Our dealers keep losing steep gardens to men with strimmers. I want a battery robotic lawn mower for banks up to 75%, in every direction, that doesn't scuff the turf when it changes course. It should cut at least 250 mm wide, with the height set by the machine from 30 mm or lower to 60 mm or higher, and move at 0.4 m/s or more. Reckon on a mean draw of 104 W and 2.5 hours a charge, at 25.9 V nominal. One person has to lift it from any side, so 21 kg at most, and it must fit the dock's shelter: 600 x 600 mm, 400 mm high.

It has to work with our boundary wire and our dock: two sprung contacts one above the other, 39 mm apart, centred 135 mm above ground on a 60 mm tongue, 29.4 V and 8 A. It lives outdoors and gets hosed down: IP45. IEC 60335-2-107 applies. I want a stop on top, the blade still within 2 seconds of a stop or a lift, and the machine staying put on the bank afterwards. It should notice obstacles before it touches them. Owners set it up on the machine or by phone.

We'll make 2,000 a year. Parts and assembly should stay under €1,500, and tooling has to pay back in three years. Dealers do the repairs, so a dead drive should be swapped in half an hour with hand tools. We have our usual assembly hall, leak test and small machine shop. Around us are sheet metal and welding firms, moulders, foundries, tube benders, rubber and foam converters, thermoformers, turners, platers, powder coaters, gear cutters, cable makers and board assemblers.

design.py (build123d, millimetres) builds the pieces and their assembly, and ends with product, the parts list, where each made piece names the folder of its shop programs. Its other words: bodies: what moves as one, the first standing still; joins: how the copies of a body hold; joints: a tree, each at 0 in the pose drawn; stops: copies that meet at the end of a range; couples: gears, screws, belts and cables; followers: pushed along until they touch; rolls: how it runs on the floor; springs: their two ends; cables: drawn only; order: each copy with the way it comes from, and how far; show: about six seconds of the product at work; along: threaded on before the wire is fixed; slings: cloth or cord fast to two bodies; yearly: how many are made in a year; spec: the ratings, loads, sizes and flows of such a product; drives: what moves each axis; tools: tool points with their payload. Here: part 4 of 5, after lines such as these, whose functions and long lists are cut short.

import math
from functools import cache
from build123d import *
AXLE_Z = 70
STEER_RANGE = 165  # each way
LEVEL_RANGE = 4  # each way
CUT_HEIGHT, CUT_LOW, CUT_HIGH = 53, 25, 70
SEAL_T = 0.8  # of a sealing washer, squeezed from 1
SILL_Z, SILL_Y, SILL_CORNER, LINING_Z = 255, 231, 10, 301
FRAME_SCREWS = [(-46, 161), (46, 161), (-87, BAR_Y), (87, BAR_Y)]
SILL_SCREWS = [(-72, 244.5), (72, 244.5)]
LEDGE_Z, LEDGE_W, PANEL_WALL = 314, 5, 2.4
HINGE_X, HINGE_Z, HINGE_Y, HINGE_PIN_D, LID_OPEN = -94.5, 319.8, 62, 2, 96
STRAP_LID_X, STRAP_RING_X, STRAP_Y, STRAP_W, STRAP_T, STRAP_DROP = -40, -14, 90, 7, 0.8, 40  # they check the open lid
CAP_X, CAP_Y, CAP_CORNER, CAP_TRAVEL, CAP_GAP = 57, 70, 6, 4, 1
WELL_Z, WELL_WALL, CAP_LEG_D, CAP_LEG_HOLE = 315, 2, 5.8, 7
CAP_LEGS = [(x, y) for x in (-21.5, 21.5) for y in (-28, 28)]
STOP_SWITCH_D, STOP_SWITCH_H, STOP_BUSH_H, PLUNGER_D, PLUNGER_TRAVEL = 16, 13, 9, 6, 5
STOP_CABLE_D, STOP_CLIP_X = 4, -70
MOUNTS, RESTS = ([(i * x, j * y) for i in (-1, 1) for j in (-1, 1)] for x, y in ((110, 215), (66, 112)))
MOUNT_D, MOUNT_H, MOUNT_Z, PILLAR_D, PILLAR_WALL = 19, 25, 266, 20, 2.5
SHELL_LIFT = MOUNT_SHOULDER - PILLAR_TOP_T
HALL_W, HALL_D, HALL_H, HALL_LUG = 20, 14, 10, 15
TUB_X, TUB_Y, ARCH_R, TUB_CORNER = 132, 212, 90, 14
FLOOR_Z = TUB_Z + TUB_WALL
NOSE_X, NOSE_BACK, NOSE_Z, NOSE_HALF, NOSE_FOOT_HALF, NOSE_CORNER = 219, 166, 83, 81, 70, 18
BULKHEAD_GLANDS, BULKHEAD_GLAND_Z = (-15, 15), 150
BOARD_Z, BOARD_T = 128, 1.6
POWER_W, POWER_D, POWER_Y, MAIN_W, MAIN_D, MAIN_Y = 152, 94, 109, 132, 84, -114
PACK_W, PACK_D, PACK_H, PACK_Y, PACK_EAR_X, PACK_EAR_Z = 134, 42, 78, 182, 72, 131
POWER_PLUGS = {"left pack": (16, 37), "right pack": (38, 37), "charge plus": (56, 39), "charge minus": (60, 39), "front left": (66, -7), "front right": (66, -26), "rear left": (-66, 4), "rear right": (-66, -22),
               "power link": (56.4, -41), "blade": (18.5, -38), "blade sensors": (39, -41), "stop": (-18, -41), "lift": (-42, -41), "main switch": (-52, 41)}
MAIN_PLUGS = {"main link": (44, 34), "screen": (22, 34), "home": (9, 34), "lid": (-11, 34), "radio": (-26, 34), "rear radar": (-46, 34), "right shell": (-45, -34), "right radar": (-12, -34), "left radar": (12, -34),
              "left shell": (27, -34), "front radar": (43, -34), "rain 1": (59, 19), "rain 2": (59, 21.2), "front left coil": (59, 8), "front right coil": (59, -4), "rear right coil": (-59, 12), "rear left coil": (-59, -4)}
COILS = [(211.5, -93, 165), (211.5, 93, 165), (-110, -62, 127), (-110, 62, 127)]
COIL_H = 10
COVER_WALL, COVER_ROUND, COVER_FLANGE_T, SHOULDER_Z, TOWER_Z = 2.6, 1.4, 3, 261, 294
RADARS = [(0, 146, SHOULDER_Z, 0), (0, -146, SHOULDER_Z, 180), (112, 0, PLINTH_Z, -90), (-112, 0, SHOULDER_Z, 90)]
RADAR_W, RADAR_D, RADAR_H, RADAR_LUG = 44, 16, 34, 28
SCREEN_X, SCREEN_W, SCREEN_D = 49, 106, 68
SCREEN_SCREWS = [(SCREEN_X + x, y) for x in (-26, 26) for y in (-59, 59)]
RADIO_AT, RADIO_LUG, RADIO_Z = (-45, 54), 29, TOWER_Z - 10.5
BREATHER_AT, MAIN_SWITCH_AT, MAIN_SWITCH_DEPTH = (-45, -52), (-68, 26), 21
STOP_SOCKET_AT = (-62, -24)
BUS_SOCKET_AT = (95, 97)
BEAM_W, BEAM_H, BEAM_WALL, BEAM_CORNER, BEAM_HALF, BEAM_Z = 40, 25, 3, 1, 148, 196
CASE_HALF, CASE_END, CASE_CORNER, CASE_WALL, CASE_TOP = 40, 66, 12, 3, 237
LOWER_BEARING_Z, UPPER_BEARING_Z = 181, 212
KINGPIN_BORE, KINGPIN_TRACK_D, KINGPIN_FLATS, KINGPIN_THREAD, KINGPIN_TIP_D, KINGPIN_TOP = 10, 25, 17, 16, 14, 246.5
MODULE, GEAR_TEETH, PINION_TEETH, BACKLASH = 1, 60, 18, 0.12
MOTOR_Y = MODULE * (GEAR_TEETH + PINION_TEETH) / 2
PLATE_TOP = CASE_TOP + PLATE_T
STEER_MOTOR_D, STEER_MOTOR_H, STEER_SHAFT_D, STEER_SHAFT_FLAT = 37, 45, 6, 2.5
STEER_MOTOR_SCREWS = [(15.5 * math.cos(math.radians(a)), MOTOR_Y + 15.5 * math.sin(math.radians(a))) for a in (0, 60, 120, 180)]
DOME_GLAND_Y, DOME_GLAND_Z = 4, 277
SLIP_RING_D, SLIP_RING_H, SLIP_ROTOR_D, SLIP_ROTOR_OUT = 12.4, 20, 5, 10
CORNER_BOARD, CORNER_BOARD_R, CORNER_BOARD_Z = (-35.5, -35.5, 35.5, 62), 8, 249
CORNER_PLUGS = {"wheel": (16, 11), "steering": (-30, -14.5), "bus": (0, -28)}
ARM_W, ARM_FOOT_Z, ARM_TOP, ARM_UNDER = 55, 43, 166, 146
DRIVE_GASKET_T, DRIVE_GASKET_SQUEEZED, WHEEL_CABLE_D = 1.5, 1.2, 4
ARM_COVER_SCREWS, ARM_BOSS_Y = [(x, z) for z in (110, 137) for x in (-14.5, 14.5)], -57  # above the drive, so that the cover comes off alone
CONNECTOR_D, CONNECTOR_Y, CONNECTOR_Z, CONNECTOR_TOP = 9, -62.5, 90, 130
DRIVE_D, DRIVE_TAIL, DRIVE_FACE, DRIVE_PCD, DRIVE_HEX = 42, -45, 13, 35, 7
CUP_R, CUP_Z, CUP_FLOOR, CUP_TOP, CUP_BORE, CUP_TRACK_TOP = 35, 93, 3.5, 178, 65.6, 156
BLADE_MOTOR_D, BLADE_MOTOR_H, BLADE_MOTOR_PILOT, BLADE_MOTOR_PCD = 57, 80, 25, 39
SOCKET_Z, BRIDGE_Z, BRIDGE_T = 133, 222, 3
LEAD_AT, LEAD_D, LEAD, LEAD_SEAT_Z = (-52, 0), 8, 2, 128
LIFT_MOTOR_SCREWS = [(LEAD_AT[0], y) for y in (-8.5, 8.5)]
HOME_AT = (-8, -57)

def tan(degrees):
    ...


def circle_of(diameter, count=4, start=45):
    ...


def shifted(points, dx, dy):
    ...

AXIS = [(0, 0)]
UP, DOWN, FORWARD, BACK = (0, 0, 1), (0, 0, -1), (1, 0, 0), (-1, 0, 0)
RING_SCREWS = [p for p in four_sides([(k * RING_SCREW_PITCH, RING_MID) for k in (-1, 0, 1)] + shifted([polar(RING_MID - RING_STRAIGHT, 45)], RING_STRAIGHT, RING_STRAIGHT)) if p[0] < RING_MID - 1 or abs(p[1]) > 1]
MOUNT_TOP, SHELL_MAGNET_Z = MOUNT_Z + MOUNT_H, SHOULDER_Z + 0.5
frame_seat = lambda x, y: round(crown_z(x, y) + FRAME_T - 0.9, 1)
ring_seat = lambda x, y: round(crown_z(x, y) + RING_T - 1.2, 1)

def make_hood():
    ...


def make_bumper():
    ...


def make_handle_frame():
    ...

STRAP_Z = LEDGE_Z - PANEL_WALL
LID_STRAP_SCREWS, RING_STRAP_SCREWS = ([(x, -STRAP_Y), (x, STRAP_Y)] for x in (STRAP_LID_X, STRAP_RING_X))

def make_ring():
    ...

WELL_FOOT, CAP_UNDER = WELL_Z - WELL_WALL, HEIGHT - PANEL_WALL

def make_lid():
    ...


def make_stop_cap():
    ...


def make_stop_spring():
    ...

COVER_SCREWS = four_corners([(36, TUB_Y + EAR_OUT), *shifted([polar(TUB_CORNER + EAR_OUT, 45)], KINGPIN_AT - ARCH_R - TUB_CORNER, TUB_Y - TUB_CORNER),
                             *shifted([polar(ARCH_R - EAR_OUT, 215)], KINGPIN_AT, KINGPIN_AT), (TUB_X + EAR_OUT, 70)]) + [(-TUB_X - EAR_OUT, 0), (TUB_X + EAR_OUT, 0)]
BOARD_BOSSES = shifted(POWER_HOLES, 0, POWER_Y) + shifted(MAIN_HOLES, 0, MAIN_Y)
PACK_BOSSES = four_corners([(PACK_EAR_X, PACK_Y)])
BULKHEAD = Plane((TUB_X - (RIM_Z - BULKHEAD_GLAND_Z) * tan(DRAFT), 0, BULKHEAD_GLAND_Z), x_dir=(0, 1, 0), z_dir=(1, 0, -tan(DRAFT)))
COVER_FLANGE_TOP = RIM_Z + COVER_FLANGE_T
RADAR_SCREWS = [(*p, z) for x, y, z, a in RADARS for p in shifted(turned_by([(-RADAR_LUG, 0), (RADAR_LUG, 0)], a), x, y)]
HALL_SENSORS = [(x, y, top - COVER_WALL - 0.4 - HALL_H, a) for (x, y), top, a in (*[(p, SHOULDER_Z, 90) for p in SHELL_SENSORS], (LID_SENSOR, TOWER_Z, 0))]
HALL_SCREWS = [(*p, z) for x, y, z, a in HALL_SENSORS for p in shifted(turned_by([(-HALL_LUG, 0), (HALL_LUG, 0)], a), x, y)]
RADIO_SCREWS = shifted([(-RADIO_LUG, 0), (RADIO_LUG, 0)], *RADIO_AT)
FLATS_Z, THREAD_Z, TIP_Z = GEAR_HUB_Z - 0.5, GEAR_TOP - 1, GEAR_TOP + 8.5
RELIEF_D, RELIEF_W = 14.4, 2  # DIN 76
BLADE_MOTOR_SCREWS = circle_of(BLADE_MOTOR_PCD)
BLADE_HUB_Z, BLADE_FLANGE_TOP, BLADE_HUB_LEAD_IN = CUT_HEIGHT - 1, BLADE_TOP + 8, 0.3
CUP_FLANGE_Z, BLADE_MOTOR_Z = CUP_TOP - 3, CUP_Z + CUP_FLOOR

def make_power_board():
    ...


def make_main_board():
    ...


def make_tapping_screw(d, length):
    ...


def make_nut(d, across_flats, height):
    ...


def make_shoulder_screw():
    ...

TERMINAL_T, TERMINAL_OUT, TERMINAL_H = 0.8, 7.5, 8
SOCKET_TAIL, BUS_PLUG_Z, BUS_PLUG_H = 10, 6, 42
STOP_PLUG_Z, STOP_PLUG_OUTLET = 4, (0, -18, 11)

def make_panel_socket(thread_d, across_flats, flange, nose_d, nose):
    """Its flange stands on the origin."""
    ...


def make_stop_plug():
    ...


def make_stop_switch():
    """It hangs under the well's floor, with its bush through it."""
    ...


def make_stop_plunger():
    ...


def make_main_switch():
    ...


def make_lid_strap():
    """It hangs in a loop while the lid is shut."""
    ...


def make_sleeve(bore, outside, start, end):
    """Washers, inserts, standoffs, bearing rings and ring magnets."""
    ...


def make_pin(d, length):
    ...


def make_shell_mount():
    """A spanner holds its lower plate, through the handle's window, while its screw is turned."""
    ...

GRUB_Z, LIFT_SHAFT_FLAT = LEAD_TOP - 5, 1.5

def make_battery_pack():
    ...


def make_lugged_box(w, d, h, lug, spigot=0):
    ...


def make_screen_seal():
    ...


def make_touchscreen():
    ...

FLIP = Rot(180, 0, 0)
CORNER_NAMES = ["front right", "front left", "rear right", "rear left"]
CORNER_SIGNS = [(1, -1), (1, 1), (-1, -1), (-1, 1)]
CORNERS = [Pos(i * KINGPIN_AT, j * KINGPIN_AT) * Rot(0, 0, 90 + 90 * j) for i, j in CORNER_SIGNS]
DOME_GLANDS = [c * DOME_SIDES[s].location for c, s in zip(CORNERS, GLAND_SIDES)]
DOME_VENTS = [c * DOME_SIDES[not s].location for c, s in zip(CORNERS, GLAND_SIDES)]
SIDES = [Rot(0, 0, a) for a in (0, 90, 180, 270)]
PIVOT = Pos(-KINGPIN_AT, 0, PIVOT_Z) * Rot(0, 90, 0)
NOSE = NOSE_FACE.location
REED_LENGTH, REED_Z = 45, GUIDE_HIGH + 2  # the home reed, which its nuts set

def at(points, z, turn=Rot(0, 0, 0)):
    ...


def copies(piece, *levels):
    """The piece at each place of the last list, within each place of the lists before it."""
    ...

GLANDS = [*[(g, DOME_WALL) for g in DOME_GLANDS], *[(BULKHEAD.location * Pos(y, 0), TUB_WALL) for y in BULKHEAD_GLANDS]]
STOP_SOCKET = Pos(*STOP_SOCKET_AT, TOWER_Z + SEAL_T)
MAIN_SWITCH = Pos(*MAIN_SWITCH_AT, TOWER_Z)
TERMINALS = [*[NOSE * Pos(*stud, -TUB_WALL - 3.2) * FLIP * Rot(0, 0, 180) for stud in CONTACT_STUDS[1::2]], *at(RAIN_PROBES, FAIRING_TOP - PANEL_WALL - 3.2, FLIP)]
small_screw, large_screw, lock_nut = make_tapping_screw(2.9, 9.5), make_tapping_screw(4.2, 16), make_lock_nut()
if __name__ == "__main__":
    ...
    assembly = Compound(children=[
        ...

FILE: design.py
        *copies(make_lugged_box(HALL_W, HALL_D, HALL_H, HALL_LUG), [Pos(x, y, z) * Rot(0, 0, a) for x, y, z, a in HALL_SENSORS]),  # Hall sensor
        *copies(small_screw, [Pos(*p) * FLIP for p in HALL_SCREWS]),  # Hall sensor screw
        Pos(*HOME_AT, REED_Z) * make_pin(8, REED_LENGTH),  # Reed switch-1
        *copies(make_sleeve(8, 13, 0, 1), [Pos(x, y, z) for x, y, z, a in RADARS] + at([STOP_SOCKET_AT], TOWER_Z)),  # Sensor seal
        *copies(make_nut(8, 13, 4), at([HOME_AT], BRIDGE_Z - 4) + at([HOME_AT], BRIDGE_Z + BRIDGE_T) + at([STOP_SOCKET_AT], TOWER_Z - COVER_WALL - 4)),  # Switch nut
        STOP_SOCKET * make_panel_socket(8, 13, STOP_PLUG_Z - 1, 8, 7),  # Stop socket-1
        STOP_SOCKET * Pos(0, 0, STOP_PLUG_Z) * make_stop_plug(),  # Stop plug-1
        MAIN_SWITCH * make_sleeve(12, 16, 0, 1),  # Main switch seal-1
        MAIN_SWITCH * Pos(0, 0, SEAL_T) * make_main_switch(),  # Main switch-1
        MAIN_SWITCH * Pos(0, 0, -COVER_WALL) * FLIP * make_nut(12, 14, 3),  # Main switch nut-1
        Pos(0, POWER_Y, BOARD_Z) * make_power_board(),  # Power board-1
        Pos(0, MAIN_Y, BOARD_Z) * make_main_board(),  # Main board-1
        *copies(small_screw, at(BOARD_BOSSES, BOARD_Z + BOARD_T)),  # Board screw
        *copies(make_battery_pack(), at([(0, -PACK_Y), (0, PACK_Y)], 0)),  # Battery pack
        *copies(large_screw, at(PACK_BOSSES, PACK_EAR_Z + 4)),  # Battery screw
        *copies(make_sleeve(3.2, 14, 0, COIL_H), [Pos(*p) for p in COILS]),  # Boundary coil
        *copies(make_tapping_screw(2.9, 16), [Pos(x, y, z + COIL_H) for x, y, z in COILS]),  # Coil screw
        *copies(make_lugged_box(RADAR_W, RADAR_D, RADAR_H, RADAR_LUG, 7.9), [Pos(x, y, z) * Rot(0, 0, a) for x, y, z, a in RADARS]),  # Radar
        *copies(small_screw, [Pos(x, y, z + 2.5) for x, y, z in RADAR_SCREWS]),  # Radar screw
        Pos(SCREEN_X, 0, TOWER_Z) * make_touchscreen(),  # Touchscreen-1
        Pos(SCREEN_X, 0, TOWER_Z) * make_screen_seal(),  # Screen seal-1
        *copies(small_screw, at(SCREEN_SCREWS, TOWER_Z + 2.5)),  # Screen screw
        Pos(*RADIO_AT, RADIO_Z) * FLIP * make_lugged_box(46, 26, 14, RADIO_LUG),  # Radio module-1
        *copies(small_screw, at(RADIO_SCREWS, RADIO_Z - 2.5, FLIP)),  # Radio screw
        *copies(make_shell_mount(), at(MOUNTS, MOUNT_TOP, FLIP)),  # Shell mount
        *copies(make_shoulder_screw(), at(MOUNTS, MOUNT_Z, FLIP)),  # Mount screw with thread lock
        Pos() * make_hood(),  # Hood-1
        Pos() * make_bumper(),  # Bumper-1
        *copies(make_handle_frame(), SIDES),  # Handle frame
        *copies(small_screw, SIDES, [Pos(x, y, frame_seat(x, y)) for x, y in FRAME_SCREWS] + at(SILL_SCREWS, SILL_Z - 0.6)),  # Handle screw
        Pos() * make_ring(),  # Ring-1
        *copies(make_tapping_screw(2.2, 9.5), [Pos(x, y, ring_seat(x, y)) for x, y in RING_SCREWS]),  # Ring screw
        Pos() * make_lid(),  # Lid-1
        *copies(make_pin(HINGE_PIN_D, 12), [Pos(HINGE_X, y - 6, HINGE_Z) * Rot(-90, 0, 0) for y in (-HINGE_Y, HINGE_Y)]),  # Hinge pin
        *copies(make_lid_strap(), at([(0, -STRAP_Y), (0, STRAP_Y)], 0)),  # Lid strap
        *copies(small_screw, at(LID_STRAP_SCREWS + RING_STRAP_SCREWS, STRAP_Z - STRAP_T, FLIP)),  # Strap screw
        Pos() * make_stop_cap(),  # Stop cap-1
        Pos(0, 0, WELL_Z) * make_stop_spring(),  # Stop spring-1
        *copies(make_sleeve(3.2, 9, 0, 0.8), at(CAP_LEGS, WELL_FOOT, FLIP)),  # Stop washer
        *copies(small_screw, at(CAP_LEGS, WELL_FOOT - 0.8, FLIP)),  # Stop screw
        Pos() * make_stop_switch(),  # Stop switch-1
        Pos() * make_stop_plunger(),  # Stop switch plunger-1
        Pos(0, 0, WELL_Z) * make_nut(12, 14, 3),  # Stop switch nut-1
    ])


# ---------------------------------------------------------------- pieces


def made(name, material, finish, **more):
    return {name: {"folder": name.lower().replace(" ", "_"), "material": material, "finish": finish, **more}}


def bought(standard, *names, **more):
    return {name: {"bought": standard, **more} for name in names}


def thread(d, pitch, points, start, end, male=False):
    return [{"male": male, "d": d, "pitch": pitch, "from": [x, y, start], "to": [x, y, end]} for x, y in points]


GLOSS, MATT, CHASSIS, LEG = "#0b0b0d plastic", "#1d1d1f plastic", "#2c2c2f plastic", "#333336 plastic"
ANODISED = "black anodised aluminium"
STEEL = {"finish": "stainless steel", "material": "stainless steel 304"}
BEARING, EPDM = {"finish": "steel", "material": "bearing steel 100Cr6"}, {"finish": "black rubber", "material": "rubber EPDM"}
WHEEL_DRIVE = "brushless flat motor 42 mm, 24 V 35 W, 3900 rpm, with planetary gearhead 60:1 and Hall encoder"
STEER_DRIVE = "brushless motor 37 mm, 24 V 12 W, 3000 rpm, with gearhead 60:1 and Hall encoder"
BLADE_DRIVE = "brushless motor 57 mm, 24 V 125 W, 3000 rpm, 0.4 N m, with Hall encoder, thermistor, sealed bearings, shaft seal and key"
LIFT_DRIVE = "DC motor 25 mm, 24 V 3 W, 6000 rpm, with gearhead 100:1, encoder and suppression capacitors"
LEAD_SET = "lead screw Tr8x2 with turned ends and acetal nut"
SLIP_RING = "capsule slip ring 12.4 mm, 12 circuits of 2 A, with leads"
STOP_SWITCH = "sealed plunger switch M12x0.75, IP67, 36 V 1 A, two break contacts with positive opening at 1 mm, 5 mm travel, with lead"
PIECES = {
    **made("Hood", "ASA", GLOSS, set=True), **made("Bumper", "rubber EPDM", "#1d1d1f rubber"), **made("Handle frame", "PA6-GF30", "#37373a plastic"),
    **made("Ring", "ASA", "#ececec plastic"), **made("Lid", "ASA", "#555557 plastic"), **made("Stop cap", "ASA", "#d8181e plastic"),
    **made("Stop spring", "stainless steel 304", "stainless steel"), **made("Fairing", "ASA", GLOSS),
    **made("Tub", "PP-GF30", CHASSIS), **made("Cover", "PP-GF30", CHASSIS), **made("Side guard", "PP", LEG), **made("Contact block", "PP-GF30", MATT),
    **made("Charging plate", "stainless steel 316", "stainless steel"),
    **made("Front beam", "aluminium 6063-T6", ANODISED), **made("Levelling beam", "aluminium 6063-T6", ANODISED), **made("Saddle", "aluminium 5052-H32", ANODISED),
    **made("Steering housing", "aluminium A380", "#1d1d1f paint"), **made("Motor plate", "aluminium 5052-H32", ANODISED),
    **made("Dome gasket", "rubber EPDM", "black rubber"), **made("Steering dome", "PP-GF30", MATT),
    **made("Steering gear", "sintered steel", "steel"), **made("Steering pinion", "sintered steel", "steel"),
    **made("Kingpin", "stainless steel 303", "stainless steel", threads=thread(KINGPIN_THREAD, 1, AXIS, THREAD_Z + RELIEF_W, TIP_Z, True)),
    **made("Kingpin spacer", "aluminium 6063-T6", "aluminium"), **made("Drive gasket", "rubber EPDM", "black rubber"),
    **made("Leg arm", "aluminium A380", "#333336 paint"), **made("Arm cover", "PA6-GF30", LEG), **made("Drive housing", "aluminium A380", "#1d1d1f paint"),
    **made("Wheel hub", "stainless steel 303", "stainless steel"), **made("Rim", "PA6-GF30", CHASSIS), **made("Wheel cap", "PP", CHASSIS), **made("Tyre", "rubber NR", "#1b1b1c rubber"),
    **made("Blade", "stainless steel 420", "stainless steel"), **made("Blade hub", "aluminium 6061-T6", ANODISED), **made("Blade shield", "PP-GF30", MATT), **made("Carrier", "aluminium A380", "#1d1d1f paint"),
    **made("Guide rod", "stainless steel 303", "stainless steel"), **made("Lift bridge", "aluminium 5052-H32", "aluminium"),
    **made("Power board", "FR4", "green"), **made("Main board", "FR4", "green"), **made("Corner board", "FR4", "green"),
    **bought("TAPPING 2.2x9.5", "Ring screw", **STEEL), **bought("TAPPING 2.9x13", "Arm cover screw", **STEEL), **bought("TAPPING 2.9x16", "Coil screw", **STEEL),
    **bought("TAPPING 2.9x9.5", "Handle screw", "Board screw", "Radar screw", "Screen screw", "Radio screw", "Hall sensor screw", "Stop screw", "Strap screw", **STEEL),
    **bought("TAPPING 2.9x6.5", "Wiper screw", **STEEL), **bought("washer ISO 7093 M3, stainless", "Wiper washer", "Stop washer", grams=0.3, **STEEL), **bought("washer ISO 7093 M4, stainless", "Shield washer", grams=0.8, **STEEL),
    **bought("TAPPING 4.2x16", "Cover screw", "Guard screw", "Battery screw", **STEEL), **bought("TAPPING 4.2x9.5", "Fairing screw", **STEEL),
    **bought("ISO4762 M3x8", "Corner board screw", "Lift motor screw with thread lock", "Lead nut screw", **STEEL), **bought("ISO10642 M3x8", "Steering motor screw with thread lock", **STEEL),
    **bought("ISO4762 M4x10", "Kingpin screw with thread lock", "Drive flange screw with thread lock", "Bridge screw with thread lock", **STEEL),
    **bought("ISO4762 M4x16", "Rain probe", "Dome screw", **STEEL), **bought("ISO4762 M4x12", "Blade motor screw with thread lock", **STEEL), **bought("ISO4762 M4x40", "Wheel motor screw with thread lock", **STEEL),
    **bought("ISO4762 M5x10", "Beam screw with thread lock", **STEEL), **bought("ISO4762 M5x12", "Housing screw with thread lock", **STEEL),
    **bought("ISO7380 M4x12", "Block screw", finish="blackened steel", material="stainless steel 304"), **bought("ISO7380 M4x12", "Rod screw with thread lock", **STEEL),
    **bought("ISO7380 M4x8", "Shield screw with thread lock", **STEEL),
    **bought("shoulder screw ISO 7379 6x10, M5, stainless", "Mount screw with thread lock", grams=6, threads=thread(5, 0.8, AXIS, 0, -9.5, True), **STEEL),
    **bought("ISO7380 M5x10", "Saddle screw with thread lock", "Blade screw with thread lock", **STEEL), **bought("ISO7380 M5x12", "Wheel screw with thread lock", **STEEL),
    **bought("ISO10511 M4", "Nose nut", "Terminal nut", **STEEL), **bought("ISO4032 M4", "Stud nut", **STEEL), **bought("ISO4035 M8x1", "Switch nut", **STEEL), **bought("ISO4035 M16x1", "Kingpin nut with thread lock", **STEEL),
    **bought("locknut M16x1.5 for cable glands", "Gland nut", finish="black plastic", material="PA6", grams=0.7, threads=thread(16, 1.5, AXIS, 0, 4)), **bought("GLAND M16", "Gland", finish="black plastic"),
    **bought("panel socket M12, L-coded, 5 poles, 63 V 16 A, IP67, mounting thread M16x1.5, with leads", "Bus socket", finish="nickel", grams=16,
             threads=thread(16, 1.5, AXIS, 0, -SOCKET_TAIL, True) + thread(12, 1, AXIS, BUS_PLUG_Z - 2, BUS_PLUG_Z + 8, True)),
    **bought("moulded cable plug M12, L-coded, 5 poles, 63 V 16 A, IP67", "Bus plug", finish="black plastic", grams=14, threads=thread(12, 1, AXIS, 0, 9)),
    **bought("panel socket M8, 4 poles, 30 V 3 A, IP67, with leads", "Stop socket", finish="nickel", grams=6,
             threads=thread(8, 1, AXIS, 0, -SOCKET_TAIL, True) + thread(8, 1, AXIS, STOP_PLUG_Z - 1, STOP_PLUG_Z + 6, True)),
    **bought("moulded angled cable plug M8, 4 poles, 30 V 3 A, IP67", "Stop plug", finish="black plastic", grams=4, threads=thread(8, 1, AXIS, 0, 6.5)),
    **bought("keyed round in-line connector 9 mm, IP67, 3 contacts of 5 A and 5 for signals", "Wheel connector", finish="black plastic", grams=5),
    **bought(SLIP_RING, "Slip ring", finish="black plastic", grams=7), **bought(SLIP_RING, "Slip ring rotor", finish="black plastic", grams=2),
    **bought(STOP_SWITCH, "Stop switch", finish="black plastic", grams=10, threads=thread(12, 0.75, AXIS, WELL_FOOT, WELL_FOOT + STOP_BUSH_H, True)), **bought(STOP_SWITCH, "Stop switch plunger", finish="white plastic", grams=1),
    **bought("potted three-axis Hall sensor, 3.3 V, I2C, 160 mT, with lead", "Hall sensor", finish="black plastic", grams=5),
    **bought("crimp ring terminal M4, angled, tinned", "Ring terminal", material="copper", finish="tin", grams=0.8),
    **bought("sealed latching push switch M12x0.75, IP67, 36 V 2 A", "Main switch", finish="black plastic", grams=6, threads=thread(12, 0.75, AXIS, 0, -12, True)),
    **bought("panel nut M12x0.75", "Main switch nut", "Stop switch nut", material="brass C360", finish="nickel", grams=1.4, threads=thread(12, 0.75, AXIS, 0, 3)),
    **bought("polymer thrust washer 4x9x0.6", "Thrust washer", material="acetal (POM)", finish="white plastic", grams=0.1),
    **bought("polyester webbing strap 7x0.8 with two eyelets", "Lid strap", material="webbing", finish="black fabric", grams=0.7),
    **bought("ORING 48x2", "Motor O-ring", **EPDM), **bought("sealing washer 4x8x1", "Rod seal", grams=0.1, **EPDM), **bought("slit sealing grommet for a 10 mm hole and a 5 mm cable", "Kingpin grommet", grams=0.7, **EPDM),
    **bought("washer ISO 7093 M5, stainless", "Wheel washer", grams=1.5, **STEEL), **bought("thick washer DIN 7349 M5, stainless", "Blade washer", grams=2.4, **STEEL),
    **bought("flanged polymer plain bearing 10x12x12", "Pivot bush", material="acetal (POM)", finish="white plastic", grams=0.8),
    **bought("polymer plain bearing 8x10x10", "Guide bush", material="acetal (POM)", finish="white plastic", grams=0.4),
    **bought("grooved clevis pin 10x53, stainless", "Pivot pin", grams=36, **STEEL),
    **bought("INSERT M5x8", "Insert"), **bought("STANDOFF M3x12", "Standoff"), **bought("MAGNET 8x3", "Magnet"),
    **bought("ISO2338 2x12", "Hinge pin", **STEEL), **bought("ISO2338 3x10", "Plate dowel"), **bought("ISO2338 3x10", "Beam dowel", **STEEL), **bought("ISO2338 5x14", "Stop pin"),
    **bought("DIN6799 8", "Pivot clip", **STEEL), **bought("circlip DIN 471 12x1", "Hub circlip", material="spring steel", finish="blackened steel", flexible=True, grams=0.5),
    **bought("ball bearing 6004-2RS", "Kingpin bearing outer ring", grams=47, **BEARING), **bought("ball bearing 6004-2RS", "Kingpin bearing inner ring", grams=22, **BEARING),
    **bought("ball bearing 6001-2RS", "Hub bearing outer ring", grams=15, **BEARING), **bought("ball bearing 6001-2RS", "Hub bearing inner ring", grams=7, **BEARING),
    **bought("sealing washer 16x20x1", "Gland seal", grams=0.1, **EPDM), **bought("sealing washer 12x16x1", "Main switch seal", grams=0.1, **EPDM), **bought("sealing washer 8x13x1", "Sensor seal", grams=0.1, **EPDM),
    **bought("radial shaft seal 25x42x7", "Kingpin seal", material="rubber NBR", finish="black rubber", grams=9),
    **bought("radial shaft seal 15x28x4", "Hub seal", material="rubber NBR", finish="black rubber", grams=3),
    **bought("rod wiper seal 70x80x7", "Wiper seal", material="rubber NBR", finish="black rubber", grams=7),
    **bought("silicone sealing cord 3 mm, spliced", "Seal cord", material="silicone", finish="grey rubber", grams=10),
    **bought("closed-cell foam tyre insert 126 x 76", "Tyre foam", material="foam", finish="grey foam", grams=20),
    **bought("weld stud ISO 13918 M4x20, stainless", "Contact stud", grams=2.1, threads=thread(4, 0.7, AXIS, -0.9, -20, True), **STEEL),
    **bought("membrane breather M16x1.5, IP68", "Breather", material="PA6", finish="black plastic", grams=3, threads=thread(16, 1.5, AXIS, 0, -8, True)),
    **bought("rubber bobbin mount 19x25 with hexagon plates linked by a slack wire rope loop for 500 N, M5 stud and M5 socket", "Shell mount", finish="black rubber", grams=24,
             threads=thread(5, 0.8, AXIS, 0, -8, True) + thread(5, 0.8, AXIS, MOUNT_H, MOUNT_H - 11)),
    **bought(WHEEL_DRIVE, "Wheel gearmotor", finish="steel", grams=460, threads=thread(4, 0.7, circle_of(DRIVE_PCD), DRIVE_FACE, DRIVE_FACE - 11)),
    **bought(WHEEL_DRIVE, "Wheel gearmotor shaft", finish="steel", grams=9),
    **bought(STEER_DRIVE, "Steering gearmotor", finish="steel", grams=165, threads=thread(3, 0.5, shifted(STEER_MOTOR_SCREWS, 0, -MOTOR_Y), 0, 7)),
    **bought(STEER_DRIVE, "Steering gearmotor shaft", finish="steel", grams=5.5),
    **bought(BLADE_DRIVE, "Blade motor", finish="black paint", grams=600, threads=thread(4, 0.7, BLADE_MOTOR_SCREWS, BLADE_MOTOR_Z, BLADE_MOTOR_Z + 11)),
    **bought(BLADE_DRIVE, "Blade motor rotor", finish="steel", grams=290, threads=thread(5, 0.8, AXIS, BLADE_HUB_Z + 1, BLADE_HUB_Z + 13)),
    **bought(LIFT_DRIVE, "Lift gearmotor", finish="steel", grams=95, threads=thread(3, 0.5, shifted(LIFT_MOTOR_SCREWS, -LEAD_AT[0], 0), 0, 7)),
    **bought(LIFT_DRIVE, "Lift gearmotor shaft", finish="steel", grams=2.5),
    **bought(LEAD_SET, "Lead screw", finish="stainless steel", grams=28, threads=[{"male": False, "d": 3, "pitch": 0.5, "from": [5, 0, GRUB_Z], "to": [1.5, 0, GRUB_Z]}]),
    **bought(LEAD_SET, "Lead nut", finish="black plastic", grams=3), **bought("ISO4026 M3x4", "Set screw with thread lock", **STEEL),
    **bought("diametric NdFeB ring magnet 22x14x6 for the angle encoder", "Encoder magnet", finish="nickel", grams=10),
    **bought("sealed changeover reed switch M8x1, 45 long, 30 V 0.25 A", "Reed switch", finish="black plastic", grams=8, threads=thread(8, 1, AXIS, 0, REED_LENGTH, True)),
    **bought("lithium-ion battery pack 25.9 V 7 Ah, 20 A, 7S2P 18650 in a hard case, with protection board, fuse and thermistor", "Battery pack", finish="blue plastic", grams=810),
    **bought("potted boundary wire pick-up coil 150 mH", "Boundary coil", finish="black plastic", grams=8),
    **bought("sealed radar sensor 77 GHz, 5 V 1 W", "Radar", finish="black plastic", grams=25),
    **bought("colour touchscreen 4.3 inch, 5 V 1.5 W, with sealed bezel", "Touchscreen", finish="black glass", grams=95),
    **bought("panel gasket of the 4.3 inch touchscreen", "Screen seal", grams=0.8, **EPDM),
    **bought("GNSS, LTE and Bluetooth radio module with antennas, 5 V 2 W", "Radio module", finish="grey plastic", grams=25),
}

# ---------------------------------------------------------------- bodies, joins and joints


def some(name, first, last=None):
    return [f"{name}-{n}" for n in range(first, (last or first) + 1)]


A_CORNER = {"Housing screw with thread lock": 4, "Kingpin bearing outer ring": 2, "Kingpin bearing inner ring": 2, "Plate dowel": 2, "Beam dowel": 2, "Steering motor screw with thread lock": 4, "Standoff": 4, "Corner board screw": 4,
            "Dome screw": 4, "Kingpin screw with thread lock": 4, "Arm cover screw": len(ARM_COVER_SCREWS), "Drive flange screw with thread lock": 4, "Wheel motor screw with thread lock": 4, "Hub bearing outer ring": 2, "Hub bearing inner ring": 2}


def of(corner, *names):
    """The copies of these pieces that belong to a corner, 0 to 3."""
    return [c for name in names for n in [A_CORNER.get(name, 1)] for c in some(name, corner * n + 1, corner * n + n)]


def dome_pair(name, k):
    """The nuts or the seals of a dome's gland and breather."""
    return some(name, k + 1) + some(name, len(GLANDS) + k + 1)


def steering_unit(k):
    return dome_pair("Gland nut", k) + dome_pair("Gland seal", k) + of(
        k, "Steering housing", "Housing screw with thread lock", "Kingpin bearing outer ring", "Kingpin seal", "Motor plate", "Plate dowel", "Beam dowel", "Steering gearmotor", "Steering motor screw with thread lock",
        "Standoff", "Corner board", "Corner board screw", "Slip ring", "Dome gasket", "Steering dome", "Dome screw", "Gland", "Breather")


def point(place, x=0, y=0, z=0):
    return [round(v, 2) for v in (place * Pos(x, y, z)).position]


CARRIED_BY = ["chassis", "chassis", "rear beam", "rear beam"]
BODIES = {
    "chassis": ["Tub-1"],
    "rear beam": ["Levelling beam-1", *some("Pivot bush", 1, 2), *steering_unit(2), *steering_unit(3)],
    "cutter": ["Carrier-1", *some("Guide bush", 1, 2), "Motor O-ring-1", "Blade motor-1", "Blade shield-1", *some("Shield washer", 1, 4), *some("Shield screw with thread lock", 1, 4),
               *some("Blade motor screw with thread lock", 1, 4), "Lead nut-1", *some("Lead nut screw", 1, 2), "Magnet-3"],
    "blade": ["Blade-1", "Blade motor rotor-1", "Blade hub-1", "Blade washer-1", *some("Blade screw with thread lock", 1, 5)],
    "lead screw": ["Lead screw-1", "Lift gearmotor shaft-1", "Set screw with thread lock-1", "Thrust washer-2"],
    "shell": ["Hood-1", "Bumper-1", *some("Handle frame", 1, 4), *some("Handle screw", 1, 24), "Ring-1", *some("Ring screw", 1, len(RING_SCREWS)), *some("Magnet", 1, 2), "Magnet-4",
              *some("Insert", 9, 12), *some("Shell mount", 1, 4), *some("Mount screw with thread lock", 1, 4), *some("Lid strap", 1, 2), *some("Strap screw", 3, 4)],
    "lid": ["Lid-1", *some("Hinge pin", 1, 2), "Stop spring-1", "Stop switch-1", "Stop switch nut-1", *some("Magnet", 5, 6), *some("Strap screw", 1, 2)],
    "stop cap": ["Stop cap-1", *some("Stop washer", 1, 4), *some("Stop screw", 1, 4)],
    "stop plunger": ["Stop switch plunger-1"],
}
JOINS = [
    # Screws keep the rods and the wiper seal in their seats. The inserts are knurled and melted in
    *[[c, "Tub-1", "press"] for c in some("Insert", 1, 8) + some("Guide rod", 1, 2) + ["Wiper seal-1"]], *[[c, "Hood-1", "press"] for c in some("Insert", 9, 12)],
    *[[f"Contact stud-{n}", f"Charging plate-{(n + 1) // 2}", "weld"] for n in (1, 2, 3, 4)],
    *[[c, "Levelling beam-1", "press"] for c in some("Pivot bush", 1, 2)], ["Pivot clip-1", "Pivot pin-1", "snap"],
    ["Magnet-3", "Carrier-1", "glue"], *[[c, "Hood-1", "glue"] for c in some("Magnet", 1, 2)], ["Magnet-4", "Ring-1", "glue"], *[[c, "Lid-1", "glue"] for c in some("Magnet", 5, 6)],
    *[[c, "Carrier-1", "press"] for c in some("Guide bush", 1, 2)],
    ["Hood-1", "Bumper-1", "stake"], *[[c, "Lid-1", "glue"] for c in some("Hinge pin", 1, 2)],
]
JOINTS = [
    {"name": "levelling", "type": "hinge", "on": "chassis", "moves": "rear beam", "at": point(PIVOT), "axis": FORWARD, "range": [-LEVEL_RANGE, LEVEL_RANGE], "holds_by": "load",
     "lifted": True},  # in use it is uneven ground that rocks the beam
    # The shell also sways some millimetres every way on its rubber mounts
    {"name": "shell lift", "type": "slide", "on": "chassis", "moves": "shell", "at": [0, 0, MOUNT_Z], "axis": UP, "range": [0, SHELL_LIFT], "holds_by": "hand"},
    {"name": "cutting height", "type": "slide", "on": "chassis", "moves": "cutter", "at": [0, 0, CUP_TOP], "axis": UP, "range": [CUT_LOW - CUT_HEIGHT, CUT_HIGH - CUT_HEIGHT]},
    {"name": "lead screw", "type": "hinge", "on": "chassis", "moves": "lead screw", "at": [*LEAD_AT, BRIDGE_Z], "axis": UP},
    {"name": "blade", "type": "hinge", "on": "cutter", "moves": "blade", "at": [0, 0, BLADE_MOTOR_Z], "axis": UP},
    {"name": "lid", "type": "hinge", "on": "shell", "moves": "lid", "at": [HINGE_X, 0, HINGE_Z], "axis": [0, -1, 0], "range": [0, LID_OPEN], "holds_by": "hand"},
    # The cap also tilts
    {"name": "stop", "type": "slide", "on": "lid", "moves": "stop cap", "at": [0, 0, WELL_Z], "axis": DOWN, "range": [0, CAP_TRAVEL]},
    {"name": "stop plunger", "type": "slide", "on": "lid", "moves": "stop plunger", "at": [0, 0, WELL_Z], "axis": DOWN, "range": [0, PLUNGER_TRAVEL]},
]
STOPS = [
    *[{"joint": "levelling", "at": s * LEVEL_RANGE, "between": ["Levelling beam-1", "Saddle-1"]} for s in (-1, 1)],
    {"joint": "cutting height", "at": CUT_LOW - CUT_HEIGHT, "between": ["Carrier-1", "Tub-1"]},
    {"joint": "cutting height", "at": CUT_HIGH - CUT_HEIGHT, "between": ["Carrier-1", "Lift bridge-1"]},
    {"joint": "shell lift", "at": 0, "between": ["Shell mount-1", "Tub-1"]}, {"joint": "shell lift", "at": SHELL_LIFT, "between": ["Mount screw with thread lock-1", "Tub-1"]},
    *[{"joint": "lid", "at": a, "between": ["Lid-1", "Ring-1"]} for a in (0, LID_OPEN)],  # open, the straps come taut as the lid meets the ring, and take the load
    {"joint": "stop", "at": 0, "between": ["Stop washer-1", "Lid-1"]}, {"joint": "stop", "at": CAP_TRAVEL, "between": ["Stop cap-1", "Lid-1"]},
    *[{"joint": "stop plunger", "at": end, "between": ["Stop switch plunger-1", "Stop switch-1"]} for end in (0, PLUNGER_TRAVEL)],
]
COUPLES = [{"follows": "lead screw", "drive": "cutting height", "ratio": -360 / LEAD, "between": ["Lead screw-1", "Lead nut-1"], "unit": True}]
DRIVES = [
    {"joint": "blade", "by": ["Blade motor-1", "Blade motor rotor-1"], "rated": 0.4, "peak": 1.2, "speed": 18000, "brake": False},
    {"joint": "cutting height", "by": ["Lift gearmotor-1", "Lift gearmotor shaft-1"], "rated": 100, "peak": 250, "speed": 2, "brake": False},
]
for k, (name, corner) in enumerate(zip(CORNER_NAMES, CORNERS)):
    leg, pinion, wheel, steering = (f"{name} {part}" for part in ("leg", "pinion", "wheel", "steering"))
    BODIES[leg] = of(k, "Leg arm", "Kingpin", "Kingpin spacer", "Kingpin grommet", "Slip ring rotor", "Wheel connector", "Drive gasket", "Kingpin bearing inner ring", "Steering gear", "Stop pin", "Kingpin nut with thread lock", "Encoder magnet", "Kingpin screw with thread lock", "Arm cover", "Arm cover screw",
                     "Drive housing", "Drive flange screw with thread lock", "Wheel gearmotor", "Wheel motor screw with thread lock", "Hub bearing outer ring", "Hub seal")
    BODIES[pinion] = of(k, "Steering pinion", "Steering gearmotor shaft")
    BODIES[wheel] = of(k, "Rim", "Tyre", "Tyre foam", "Wheel cap", "Wheel hub", "Wheel gearmotor shaft", "Hub bearing inner ring", "Hub circlip", "Wheel washer", "Wheel screw with thread lock")
    for host, how, *guests in (("Steering housing", "press", "Kingpin bearing outer ring", "Kingpin seal", "Plate dowel", "Beam dowel"), ("Kingpin", "press", "Kingpin bearing inner ring", "Kingpin grommet"), ("Kingpin", "glue", "Encoder magnet"),
                               ("Steering gear", "press", "Stop pin"), ("Steering gearmotor shaft", "glue", "Steering pinion"), ("Motor plate", "press", "Standoff"),
                               ("Corner board", "glue", "Slip ring"), ("Kingpin grommet", "press", "Slip ring rotor"),
                               ("Drive housing", "press", "Hub bearing outer ring", "Hub seal"), ("Wheel hub", "press", "Hub bearing inner ring"), ("Wheel hub", "snap", "Hub circlip"),
                               ("Rim", "glue", "Tyre"), ("Rim", "snap", "Wheel cap")):
        JOINS += [[guest, *of(k, host), how] for guest in of(k, *guests)]
    # Flange sealant between screwed faces, which come apart again for service
    JOINS += [[*of(k, "Motor plate", "Steering housing"), "glue"], [*of(k, "Wheel gearmotor", "Drive housing"), "glue"]]
    JOINTS += [
        {"name": steering, "type": "hinge", "on": CARRIED_BY[k], "moves": leg, "at": point(corner, z=UPPER_BEARING_Z), "axis": UP, "range": [-STEER_RANGE, STEER_RANGE]},
        {"name": pinion, "type": "hinge", "on": CARRIED_BY[k], "moves": pinion, "at": point(corner, 0, MOTOR_Y, PLATE_TOP), "axis": UP},
        {"name": wheel, "type": "hinge", "on": leg, "moves": wheel, "at": point(corner, 0, 0, AXLE_Z), "axis": [0, 1, 0]},
    ]
    STOPS += [{"joint": steering, "at": s * STEER_RANGE, "between": of(k, "Stop pin", "Motor plate")} for s in (-1, 1)]
    COUPLES += [{"follows": pinion, "drive": steering, "ratio": -GEAR_TEETH / PINION_TEETH, "between": of(k, "Steering pinion", "Steering gear")}]
    DRIVES += [{"joint": steering, "by": of(k, "Steering gearmotor", "Steering gearmotor shaft"), "rated": 4, "peak": 8, "speed": 90, "brake": False},
               {"joint": wheel, "by": of(k, "Wheel gearmotor", "Wheel gearmotor shaft"), "rated": 3.6, "peak": 7, "speed": 390, "brake": False}]

# ---------------------------------------------------------------- order of assembly


def put(names, way=None, travel=40):
    return {"put": [names] if isinstance(names, str) else names, **({"from": list(way), "travel": travel} if way else {})}


def thread_in(names, *moves):
    return {"put": [names] if isinstance(names, str) else names, "path": [list(m) for m in moves]}


def group(name, *steps):
    return {"group": name, "steps": list(steps)}


def axis_of(place, length=1):
    return [round(v * length, 3) for v in Plane(place).z_dir]

def corner_steps(k):
    name, inboard = CORNER_NAMES[k], (0, -CORNER_SIGNS[k][1], 0)
    outboard = tuple(-v for v in inboard)
    hub_rings = list(zip(of(k, "Hub bearing outer ring"), of(k, "Hub bearing inner ring")))
    kingpin_rings = list(zip(of(k, "Kingpin bearing outer ring"), of(k, "Kingpin bearing inner ring")))
    return [
        # While the hub goes in, a tube through the empty can backs the first bearing's inner ring. The second bearing follows
        # under a sleeve that bears on both its rings, with the can's nose and the hub's hexagon on a stepped anvil
        group(f"{name} drive", put(of(k, "Drive housing")), put(list(hub_rings[1]), inboard, 20), put(of(k, "Hub seal"), inboard, 15), put(of(k, "Wheel hub"), inboard, 35),
              put(list(hub_rings[0]), outboard, 80), put(of(k, "Hub circlip"), outboard, 75), put(of(k, "Wheel gearmotor", "Wheel gearmotor shaft"), outboard, 80), put(of(k, "Wheel motor screw with thread lock"), inboard, 50)),
        group(f"{name} board", put(of(k, "Corner board")), put(of(k, "Slip ring", "Slip ring rotor"), UP, 20), put(of(k, "Kingpin grommet"), DOWN, 15)),
        group(f"{name} motor", put(of(k, "Motor plate")), put(of(k, "Standoff"), DOWN, 20), put(of(k, "Steering gearmotor", "Steering gearmotor shaft"), UP, 25), put(of(k, "Steering motor screw with thread lock"), DOWN, 25),
              put(of(k, "Steering pinion"), DOWN, 15)),
        group(f"{name} dome", put(of(k, "Steering dome")), *[put(seal, axis_of(place), 15) for seal, place in zip(dome_pair("Gland seal", k), (DOME_GLANDS[k], DOME_VENTS[k]))],
              put(of(k, "Gland"), axis_of(DOME_GLANDS[k]), 20), put(of(k, "Breather"), axis_of(DOME_VENTS[k]), 20),
              *[thread_in(nut, axis_of(place, -10), (0, 0, -50)) for nut, place in zip(dome_pair("Gland nut", k), (DOME_GLANDS[k], DOME_VENTS[k]))]),
        group(f"{name} corner", put(of(k, "Steering housing")), put(list(kingpin_rings[0]), DOWN, 25), put(of(k, "Kingpin seal"), DOWN, 15),
              put(of(k, "Kingpin spacer"), UP, 50), put(list(kingpin_rings[1]), UP, 30), put(of(k, "Plate dowel"), UP, 15), put(of(k, "Beam dowel"), DOWN, 15),
              put(of(k, "Kingpin"), DOWN, 80), put(of(k, "Steering gear"), UP, 30), put(of(k, "Stop pin"), UP, 25), put(of(k, "Kingpin nut with thread lock"), UP, 20), put(of(k, "Encoder magnet"), UP, 10),
              put(f"@{name} motor", UP, 30), put(f"@{name} board", UP, 55), put(of(k, "Corner board screw"), UP, 50), put(of(k, "Dome gasket"), UP, 50), put(f"@{name} dome", UP, 55), put(of(k, "Dome screw"), UP, 70),
              # The slip ring's lead hangs out of the kingpin, and is led through the open arm; the cover goes on when it is plugged
              put(of(k, "Leg arm"), DOWN, 15), put(of(k, "Kingpin screw with thread lock"), DOWN, 30), put(of(k, "Drive gasket"), inboard, 15), put(f"@{name} drive", inboard, 80),
              put(of(k, "Drive flange screw with thread lock"), inboard, 105), put(of(k, "Wheel connector"), outboard, 20), put(of(k, "Arm cover"), outboard, 25), put(of(k, "Arm cover screw"), inboard, 105)),
        group(f"{name} wheel", put(of(k, "Tyre")), put(of(k, "Tyre foam"), inboard, 95), put(of(k, "Rim"), outboard, 110)),
    ]


def axle_steps(*corners):
    steps = []
    for k in corners:
        name, side = CORNER_NAMES[k], CORNER_SIGNS[k][1]
        steps += [thread_in(f"@{name} corner", (0, 0, BEAM_WALL + 1), (0, side * 60, 0)), put(of(k, "Housing screw with thread lock"), DOWN, 40), put(f"@{name} wheel", (0, -side, 0), 100),
                  *[put(of(k, piece), (0, -side, 0), 25) for piece in ("Wheel washer", "Wheel screw with thread lock", "Wheel cap")]]
    return steps


ORDER = [
    put("Tub-1"), put(some("Insert", 1, 8), UP, 20), put("Wiper seal-1", UP, 80), put(some("Wiper washer", 1, 3), UP, 80), put(some("Wiper screw", 1, 3), UP, 80),
    put([*some("Guide rod", 1, 2), "Thrust washer-1"], UP, 80), put(some("Rod seal", 1, 2), DOWN, 40), put(some("Rod screw with thread lock", 1, 2), DOWN, 45),
    thread_in(some("Gland seal", 5, 6), axis_of(BULKHEAD.location, 5), (0, 0, -80)), thread_in(some("Gland", 5, 6), axis_of(BULKHEAD.location, 8.4), (0, 0, -80)),
    thread_in(some("Gland nut", 5, 6), axis_of(BULKHEAD.location, -25), (0, 0, 60)),
    put("Contact block-1", axis_of(NOSE), 20), put(some("Block screw", 1, 4), axis_of(NOSE), 25), thread_in(some("Nose nut", 1, 4), axis_of(NOSE, -20), (0, 0, 100)),
    *[step for n in (1, 2) for step in (group(f"contact {n}", put(f"Charging plate-{n}"), put(some("Contact stud", 2 * n - 1, 2 * n), axis_of(NOSE, -1), 10)), put(f"@contact {n}", axis_of(NOSE), 30))],
    *[thread_in(names, axis_of(NOSE, -20), (0, 0, 100)) for names in (some("Nose nut", 5, 6) + some("Stud nut", 1, 2), some("Ring terminal", 1, 2), some("Terminal nut", 1, 2))],
    put(some("Boundary coil", 1, 4), UP, 80), put(some("Coil screw", 1, 4), UP, 80),
    group("cup", put("Carrier-1"), put("Guide bush-1", DOWN, 85), put("Guide bush-2", UP, 15), put("Lead nut-1", UP, 45), put(some("Lead nut screw", 1, 2), UP, 40), put("Magnet-3", UP, 30), put("Motor O-ring-1", UP, 120),
          put(["Blade motor-1", "Blade motor rotor-1"], UP, 160), put(some("Blade motor screw with thread lock", 1, 4), DOWN, 55)),
    put("@cup", UP, 170), put("Blade shield-1", DOWN, 45), put(some("Shield washer", 1, 4), DOWN, 45), put(some("Shield screw with thread lock", 1, 4), DOWN, 50),
    group("lift", put("Lift bridge-1"), put(["Lift gearmotor-1", "Lift gearmotor shaft-1"], UP, 25), put(some("Lift motor screw with thread lock", 1, 2), DOWN, 25), put("Thrust washer-2", DOWN, 15), put("Lead screw-1", DOWN, 15),
          put("Set screw with thread lock-1", FORWARD, 45), put("Reed switch-1", UP, 60), put("Switch nut-2", UP, 60), put("Switch nut-1", DOWN, 110)),
    put("@lift", UP, 100), put(some("Bridge screw with thread lock", 1, 2), UP, 70),
    put(["Power board-1", "Main board-1"], UP, 80), put(some("Board screw", 1, 12), UP, 80), put(some("Battery pack", 1, 2), UP, 80), put(some("Battery screw", 1, 4), UP, 80),
    put("Seal cord-1", UP, 110),
    group("cover", put("Cover-1"), put([*some("Gland seal", 11, 15), "Main switch seal-1", *some("Sensor seal", 1, 5), "Screen seal-1"], UP, 120),
          put(some("Bus socket", 1, 4), UP, 120), put(some("Gland nut", 12, 15), DOWN, 15), put("Breather-5", UP, 20), put("Gland nut-11", DOWN, 115),
          put("Main switch-1", UP, 45), put("Main switch nut-1", DOWN, 115), put("Stop socket-1", UP, 35), put("Switch nut-3", DOWN, 115),
          put(some("Hall sensor", 1, 3), DOWN, 115), put(some("Hall sensor screw", 1, 6), DOWN, 115),
          put(some("Radar", 1, 4), UP, 55), put(some("Radar screw", 1, 8), UP, 60), put("Touchscreen-1", UP, 35), put(some("Screen screw", 1, 4), UP, 30),
          put("Radio module-1", DOWN, 105), put(some("Radio screw", 1, 2), DOWN, 115)),
    put("@cover", UP, 110), put(some("Cover screw", 1, len(COVER_SCREWS)), UP, 130),
    put(some("Side guard", 1, 2), DOWN, 110), put(some("Guard screw", 1, 6), DOWN, 50), put(some("Guard screw", 7, 10), UP, 140),
    *[step for k in range(4) for step in corner_steps(k)],
    group("front axle", put("Front beam-1"), *axle_steps(0, 1)), thread_in("@front axle", (0, 0, 3), (170, 0, 0)), put(some("Beam screw with thread lock", 1, 4), UP, 120),
    put("Saddle-1", UP, 120), put(some("Saddle screw with thread lock", 1, 4), UP, 125),
    group("rear axle", put("Levelling beam-1"), put("Pivot bush-1", BACK, 25), put("Pivot bush-2", FORWARD, 25), *axle_steps(2, 3)), thread_in("@rear axle", (0, 0, 26), (-170, 0, 0)),
    put("Pivot pin-1", BACK, 110), put("Pivot clip-1", UP, 110), put(some("Bus plug", 1, 4), UP, 120),
    group("fairing", put("Fairing-1"), put(some("Rain probe", 1, 2), UP, 15), *[put(some(name, 3, 4), DOWN, 60) for name in ("Stud nut", "Ring terminal", "Terminal nut")]), put("@fairing", UP, 85), put(some("Fairing screw", 1, 2), UP, 90),
    put("Blade hub-1", DOWN, 35), put("Blade washer-1", DOWN, 15), put("Blade-1", DOWN, 20), put(some("Blade screw with thread lock", 1, 5), DOWN, 20),
    group("shell", put("Bumper-1"), put("Hood-1", DOWN, 150), put(some("Magnet", 1, 2) + some("Insert", 9, 12), DOWN, 130), put(some("Shell mount", 1, 4), DOWN, 130),
          put(some("Handle frame", 1, 4), UP, 85), put(some("Handle screw", 1, 24), UP, 80)),
    put("@shell", UP, 140), put(some("Mount screw with thread lock", 1, 4), DOWN, 110),
    group("lid", put("Lid-1"), put(some("Magnet", 5, 6), DOWN, 30), put(["Stop switch-1", "Stop switch plunger-1"], DOWN, 40), put("Stop switch nut-1", UP, 20), put("Stop spring-1", UP, 20),
          put("Stop cap-1", UP, 25), put(some("Stop washer", 1, 4), DOWN, 20), put(some("Stop screw", 1, 4), DOWN, 30)),
    group("ring", put("Ring-1"), put("Magnet-4", UP, 15), put("@lid", UP, 35), thread_in("Hinge pin-1", (0, 14, 0), (0, 0, -20)), thread_in("Hinge pin-2", (0, -14, 0), (0, 0, -20)),
          put(some("Lid strap", 1, 2), DOWN, 20), put(some("Strap screw", 1, 4), DOWN, 55)),
    put("Stop plug-1", UP, 40), put("@ring", UP, 60), put(some("Ring screw", 1, len(RING_SCREWS)), UP, 25),
]

# ---------------------------------------------------------------- cables


def cable(d, body, *corners, finish="black rubber", then=None):
    """Straight runs with bends of four diameters where there is room; from the corner numbered then[0] on, it lies on the body then[1]."""
    p = [Vector(c) for c in corners]
    ways = [(b - a).normalized() for a, b in zip(p, p[1:])]
    half_turns = [0, *[tan(a.get_angle(b) / 2) for a, b in zip(ways, ways[1:])], 0]
    room = [(b - a).length / (s + t + 1e-9) * 0.995 for a, b, s, t in zip(p, p[1:], half_turns, half_turns[1:])]
    through = [(0, p[0], ways[0])]
    for k in range(1, len(p) - 1):
        reach = half_turns[k] * min(4 * d, room[k - 1], room[k])
        through += [(k, p[k] - ways[k - 1] * reach, ways[k - 1]), (k, p[k] + ways[k] * reach, ways[k])]
    through += [(len(p) - 1, p[-1], ways[-1])]
    through = [b for a, b in zip([None, *through], through) if a is None or (b[1] - a[1]).length > 0.5]
    return {"d": d, "finish": finish, "through": [[then[1] if then and k >= then[0] else body, [round(v, 2) for v in place], [round(v, 3) for v in way]] for k, place, way in through]}


def plug(name, level):
    """The last two corners of a lead that comes down on a plug of the power or the main board; it runs straight through the plug's height."""
    (x, y), board = (POWER_PLUGS[name], POWER_Y) if name in POWER_PLUGS else (MAIN_PLUGS[name], MAIN_Y)
    return (x, y + board, level), (x, y + board, BOARD_Z + BOARD_T)


def lead(d, start, level, name, *via, **more):
    """From a part, up or down to a level, across, and down on its plug."""
    return cable(d, "chassis", start, (*start[:2], level), *[(*v, level) for v in via], *plug(name, level), **more)


def through_bulkhead(gland, offset, level, name, *via):
    y, z = BULKHEAD_GLANDS[gland] + offset[0], BULKHEAD_GLAND_Z + offset[1]
    return (NOSE_BACK + 12, y, z), (TUB_X - 28, y, z), *[(*v, level) for v in via], *plug(name, level)


def corner_cables(k):
    name, corner, body, (i, j) = CORNER_NAMES[k], CORNERS[k], CARRIED_BY[k], CORNER_SIGNS[k]
    local = lambda *corners: [point(corner, *c) for c in corners]
    on_board = lambda plug_name, level: [(*CORNER_PLUGS[plug_name], level), (*CORNER_PLUGS[plug_name], CORNER_BOARD_Z + BOARD_T)]
    tunnel, over = ARM_UNDER + 7.7, PLATE_TOP + STEER_MOTOR_H - 2
    motor_side = Vector(0, MOTOR_Y) + (Vector(CORNER_PLUGS["steering"]) - Vector(0, MOTOR_Y)).normalized() * (STEER_MOTOR_D / 2 - 0.6)
    x, y = i * BUS_SOCKET_AT[0], j * BUS_SOCKET_AT[1]
    slack = point(DOME_GLANDS[k], z=CASE_HALF + 4)
    return [
        cable(WHEEL_CABLE_D, f"{name} leg", *local((0, DRIVE_TAIL, AXLE_Z), (0, CONNECTOR_Y, AXLE_Z), (0, CONNECTOR_Y, CONNECTOR_Z))),
        cable(WHEEL_CABLE_D, f"{name} leg", *local((0, CONNECTOR_Y, CONNECTOR_TOP), (0, CONNECTOR_Y, tunnel), (0, 0, tunnel), (0, 0, CORNER_BOARD_Z - SLIP_ROTOR_OUT))),
        cable(3, body, *local((0, 0, CORNER_BOARD_Z + SLIP_RING_H), (0, 0, over + 4), *on_board("wheel", over + 4))),
        cable(3, body, *local((motor_side.X, motor_side.Y, over), *on_board("steering", over))),
        cable(3.5, body, *local(*on_board("bus", DOME_GLAND_Z + 3)[::-1]), point(DOME_GLANDS[k], y=0, z=-21), point(DOME_GLANDS[k], z=-7)),
        cable(6, body, point(DOME_GLANDS[k], z=-7), slack, (x, y, slack[2]), (x, y, COVER_FLANGE_TOP + SEAL_T + BUS_PLUG_Z + BUS_PLUG_H), then=(2, "chassis")),
        lead(4, (x, y, COVER_FLANGE_TOP + SEAL_T - SOCKET_TAIL), BUS_LOOPS[name][0], name, *BUS_LOOPS[name][1:]),
    ]


RED, GREY = {"finish": "red rubber"}, {"finish": "grey rubber"}
RADAR_ENDS = [(x, y, z - 5) for x, y, z, a in RADARS]
HALL_ENDS = [(x, y, z) for x, y, z, a in HALL_SENSORS]
PACK_TOP, CORE, CHARGE_CORE = FLOOR_Z + PACK_H, 1.8, 2.1
STOP_LEAD_Z, STOP_OUTLET = WELL_FOOT - 7, point(STOP_SOCKET * Pos(0, 0, STOP_PLUG_Z), *STOP_PLUG_OUTLET)
# The level and the corners of each bus socket's service loop
BUS_LOOPS = {"front left": (165, (118, 16), (84, 16), (86, 72)), "front right": (165, (118, -60), (118, -26), (56, -30)), "rear left": (165, (-116, 14), (-82, 14), (-82, 60)),
             "rear right": (165, (-54, -124), (-56, -70), (-74, -40), (-72, 40))}
# Rails
#   BAT     25.9 V (21 to 29.4), 16 A at rated loads and 38 A with every motor at its peak: two packs in parallel, each by a 23 A plug and a 20 A fuse
#   CHARGE  29.4 V, 8 A: from the plates through a 10 A fuse, a switch and an ideal diode, so the plates are dead until docked. The power board senses
#           the dock, and closes the switch only while the packs are not full and their thermistors read 0 to 45 C
#   LOGIC   BAT or the dock behind a 2 A fuse and the main switch. It feeds +12V, 0.5 A, for the blade's gate drivers, which so can brake after a stop,
#           and +5V, 2 A, for the main board, radars, screen and radio
#   DRIVE   10 A, 20 A peak: BAT behind a soft-started switch of three transistors, for the lift and, by a 5 A fuse each, the corner boards
#   CUT     6 A, 18 A peak: BAT behind a second such switch of two transistors and a 15 A fuse, for the blade's bridge alone
#   RELEASE 70 mA: BAT behind a third switch, for the coils of the four brake relays alone; no motor can feed it
# Stop: the switch under the cap has two break contacts, and the power board's controller reads both. The first lies in the gate drive of all three switches.
#   The second, in series with the main board's RUN, clears a latch, which also opens them and blocks the blade bridge's high sides; only a new start
#   on the screen sets it again. Without RELEASE an 8 A relay on each corner board takes the wheel motor off its bridge and shorts its windings.
#   There is no friction brake: on a slope of 75% it then creeps at about 0.03 m/s.
#   A bump stops the wheels and turns the mower away; a lifted shell takes RUN away; an open lid opens CUT, while the wheels hold their place under power.
# Loads
#   4 wheel motors, 1.8 A, 3.5 A peak, with Hall sensors: a three-phase bridge of the corner board; lead through a connector in the arm, the kingpin
#     and the slip ring, two circuits to a phase
#   4 steering motors, 0.6 A, 1.5 A peak, with Hall sensors: the corner board's second bridge; the angle encoder is a chip on that board
#   4 corner boards: DRIVE, RELEASE and CAN by a five-core bus cable each, which is plugged into the cover from outside
#   blade motor, 6 A, 18 A peak: a bridge of the power board, by 1.5 mm2 and two 23 A contacts a phase; its Hall sensors and thermistor by a lead of their own
#   lift motor, 0.3 A, with encoder: a bridge of the power board; blade and lift brake by shorted windings
#   stop switch: a lead with a loop at the lid's hinge, through a socket of the cover to the power board
#   4 radars, screen, radio, 4 boundary coils, rain probes, 3 Hall sensors and the home reed: a plug each on the main board,
#     which also carries an accelerometer that reads the slope
# Every lead of the cover has a loop that lets it be held 130 above the tub. A bus cable comes with its gland on it, and its plug passes the dome's hole.
# The bulkhead's two glands have slit inserts with a hole for each lead
CABLES = [
    *[c for k in range(4) for c in corner_cables(k)],
    lead(6, (POWER_PLUGS["left pack"][0], PACK_Y + 2, PACK_TOP), 217, "left pack", **RED),
    lead(6, (POWER_PLUGS["right pack"][0], -PACK_Y, PACK_TOP), 217, "right pack", **RED),
    cable(5, "chassis", *plug("power link", 186)[::-1], *plug("main link", 186), **GREY),
    cable(7, "cutter", (16, 8, BLADE_MOTOR_Z + BLADE_MOTOR_H), (16, 8, 228), *plug("blade", 228), then=(2, "chassis")),
    cable(3.5, "cutter", (22, -8, BLADE_MOTOR_Z + BLADE_MOTOR_H), (22, -8, 224), (29, 28, 224), (29, 68, 205), *plug("blade sensors", 175), then=(2, "chassis")),
    cable(3, "chassis", (LEAD_AT[0] - 11.9, 0, 275), (-78, 0, 275), (-78, 0, 232), *plug("lift", 232)),
    cable(2.5, "chassis", (*HOME_AT, REED_Z + REED_LENGTH), (*HOME_AT, 263), (12, -62, 263), (12, -62, 205), *plug("home", 170)),
    cable(STOP_CABLE_D, "lid", (-STOP_SWITCH_D / 2, 0, STOP_LEAD_Z), (-42, 0, STOP_LEAD_Z), (-56, 0, LEDGE_Z + 3), (-86, 0, LEDGE_Z + 3), (-88, -30, STOP_OUTLET[2]), (-88, -58, STOP_OUTLET[2]),
          (STOP_OUTLET[0], -58, STOP_OUTLET[2]), STOP_OUTLET, then=(4, "chassis")),
    lead(3, point(STOP_SOCKET, z=-SOCKET_TAIL), 238, "stop", (-20, -40), (10, -30)),
    lead(2.5, (*MAIN_SWITCH_AT, TOWER_Z + SEAL_T - MAIN_SWITCH_DEPTH), 250, "main switch", (-100, 10), (-100, 44), (-66, 56), **RED),
    lead(3, HALL_ENDS[0], 192, "right shell", (8, -94), (10, -126), (-30, -124)), lead(3, HALL_ENDS[1], 232, "left shell", (58, -100)), lead(3, HALL_ENDS[2], 237, "lid", (32, -44), (32, -108), (-11, -108)),
    lead(3, RADAR_ENDS[0], 243, "left radar", (22, -20)), lead(3, RADAR_ENDS[1], 199, "right radar", (66, -136), (66, -104), (10, -110)),
    lead(3, RADAR_ENDS[2], 206, "front radar", (104, -42), (52, -20)), lead(3, RADAR_ENDS[3], 212, "rear radar", (-108, 40), (-80, 40), (-80, -40)),
    lead(3.5, (SCREEN_X - 8, -30, TOWER_Z - 11), 251, "screen", (76, 20), (88, -36), **GREY), lead(3.5, (RADIO_AT[0] + 12, RADIO_AT[1], RADIO_Z - 14), 251, "radio", (28, 50), (26, 16), (-26, -10), **GREY),
    lead(2.5, (COILS[2][0] + 5, COILS[2][1], COILS[2][2] + COIL_H), 149, "rear right coil"), lead(2.5, (COILS[3][0] + 5, COILS[3][1], COILS[3][2] + COIL_H), 154, "rear left coil", (-92, -30)),
    *[cable(2.4, "chassis", (x, y - j * 7, z + 6), (x - 3, j * 60, z + 6), *through_bulkhead(0, (j * CORE, -CORE), 149.5 + 2 * j, name, (85 - 12 * j, -40))) for (x, y, z), j, name in zip(COILS, (-1, 1), ("front right coil", "front left coil"))],
    # The rain leads have a loop that lets the fairing be turned over beside its place
    *[cable(2, "chassis", point(terminal, TERMINAL_OUT, 0, TERMINAL_H), point(terminal, TERMINAL_OUT, 0, 29 + 3 * j), (204, 54, 236 - 3 * j), (208 - 2.5 * j, -54 + 4 * j, 231 - 3 * j), (205, BULKHEAD_GLANDS[0] + j * CORE, 200),
            (205, BULKHEAD_GLANDS[0] + j * CORE, BULKHEAD_GLAND_Z + CORE), *through_bulkhead(0, (j * CORE, CORE), 159, name, (78 - 12 * j, -60))[1:])
      for terminal, j, name in zip(TERMINALS[2:], (-1, 1), ("rain 1", "rain 2"))],
    *[cable(3, "chassis", point(terminal, TERMINAL_OUT, 0, TERMINAL_H), point(terminal, TERMINAL_OUT, 0, 19), *through_bulkhead(1, (0, j * CHARGE_CORE), 173 + 3 * j, name, (92, 50)), finish=colour)
      for terminal, j, name, colour in zip(TERMINALS, (-1, 1), ("charge minus", "charge plus"), ("black rubber", "red rubber"))],
]

STEERINGS = [f"{name} steering" for name in CORNER_NAMES]
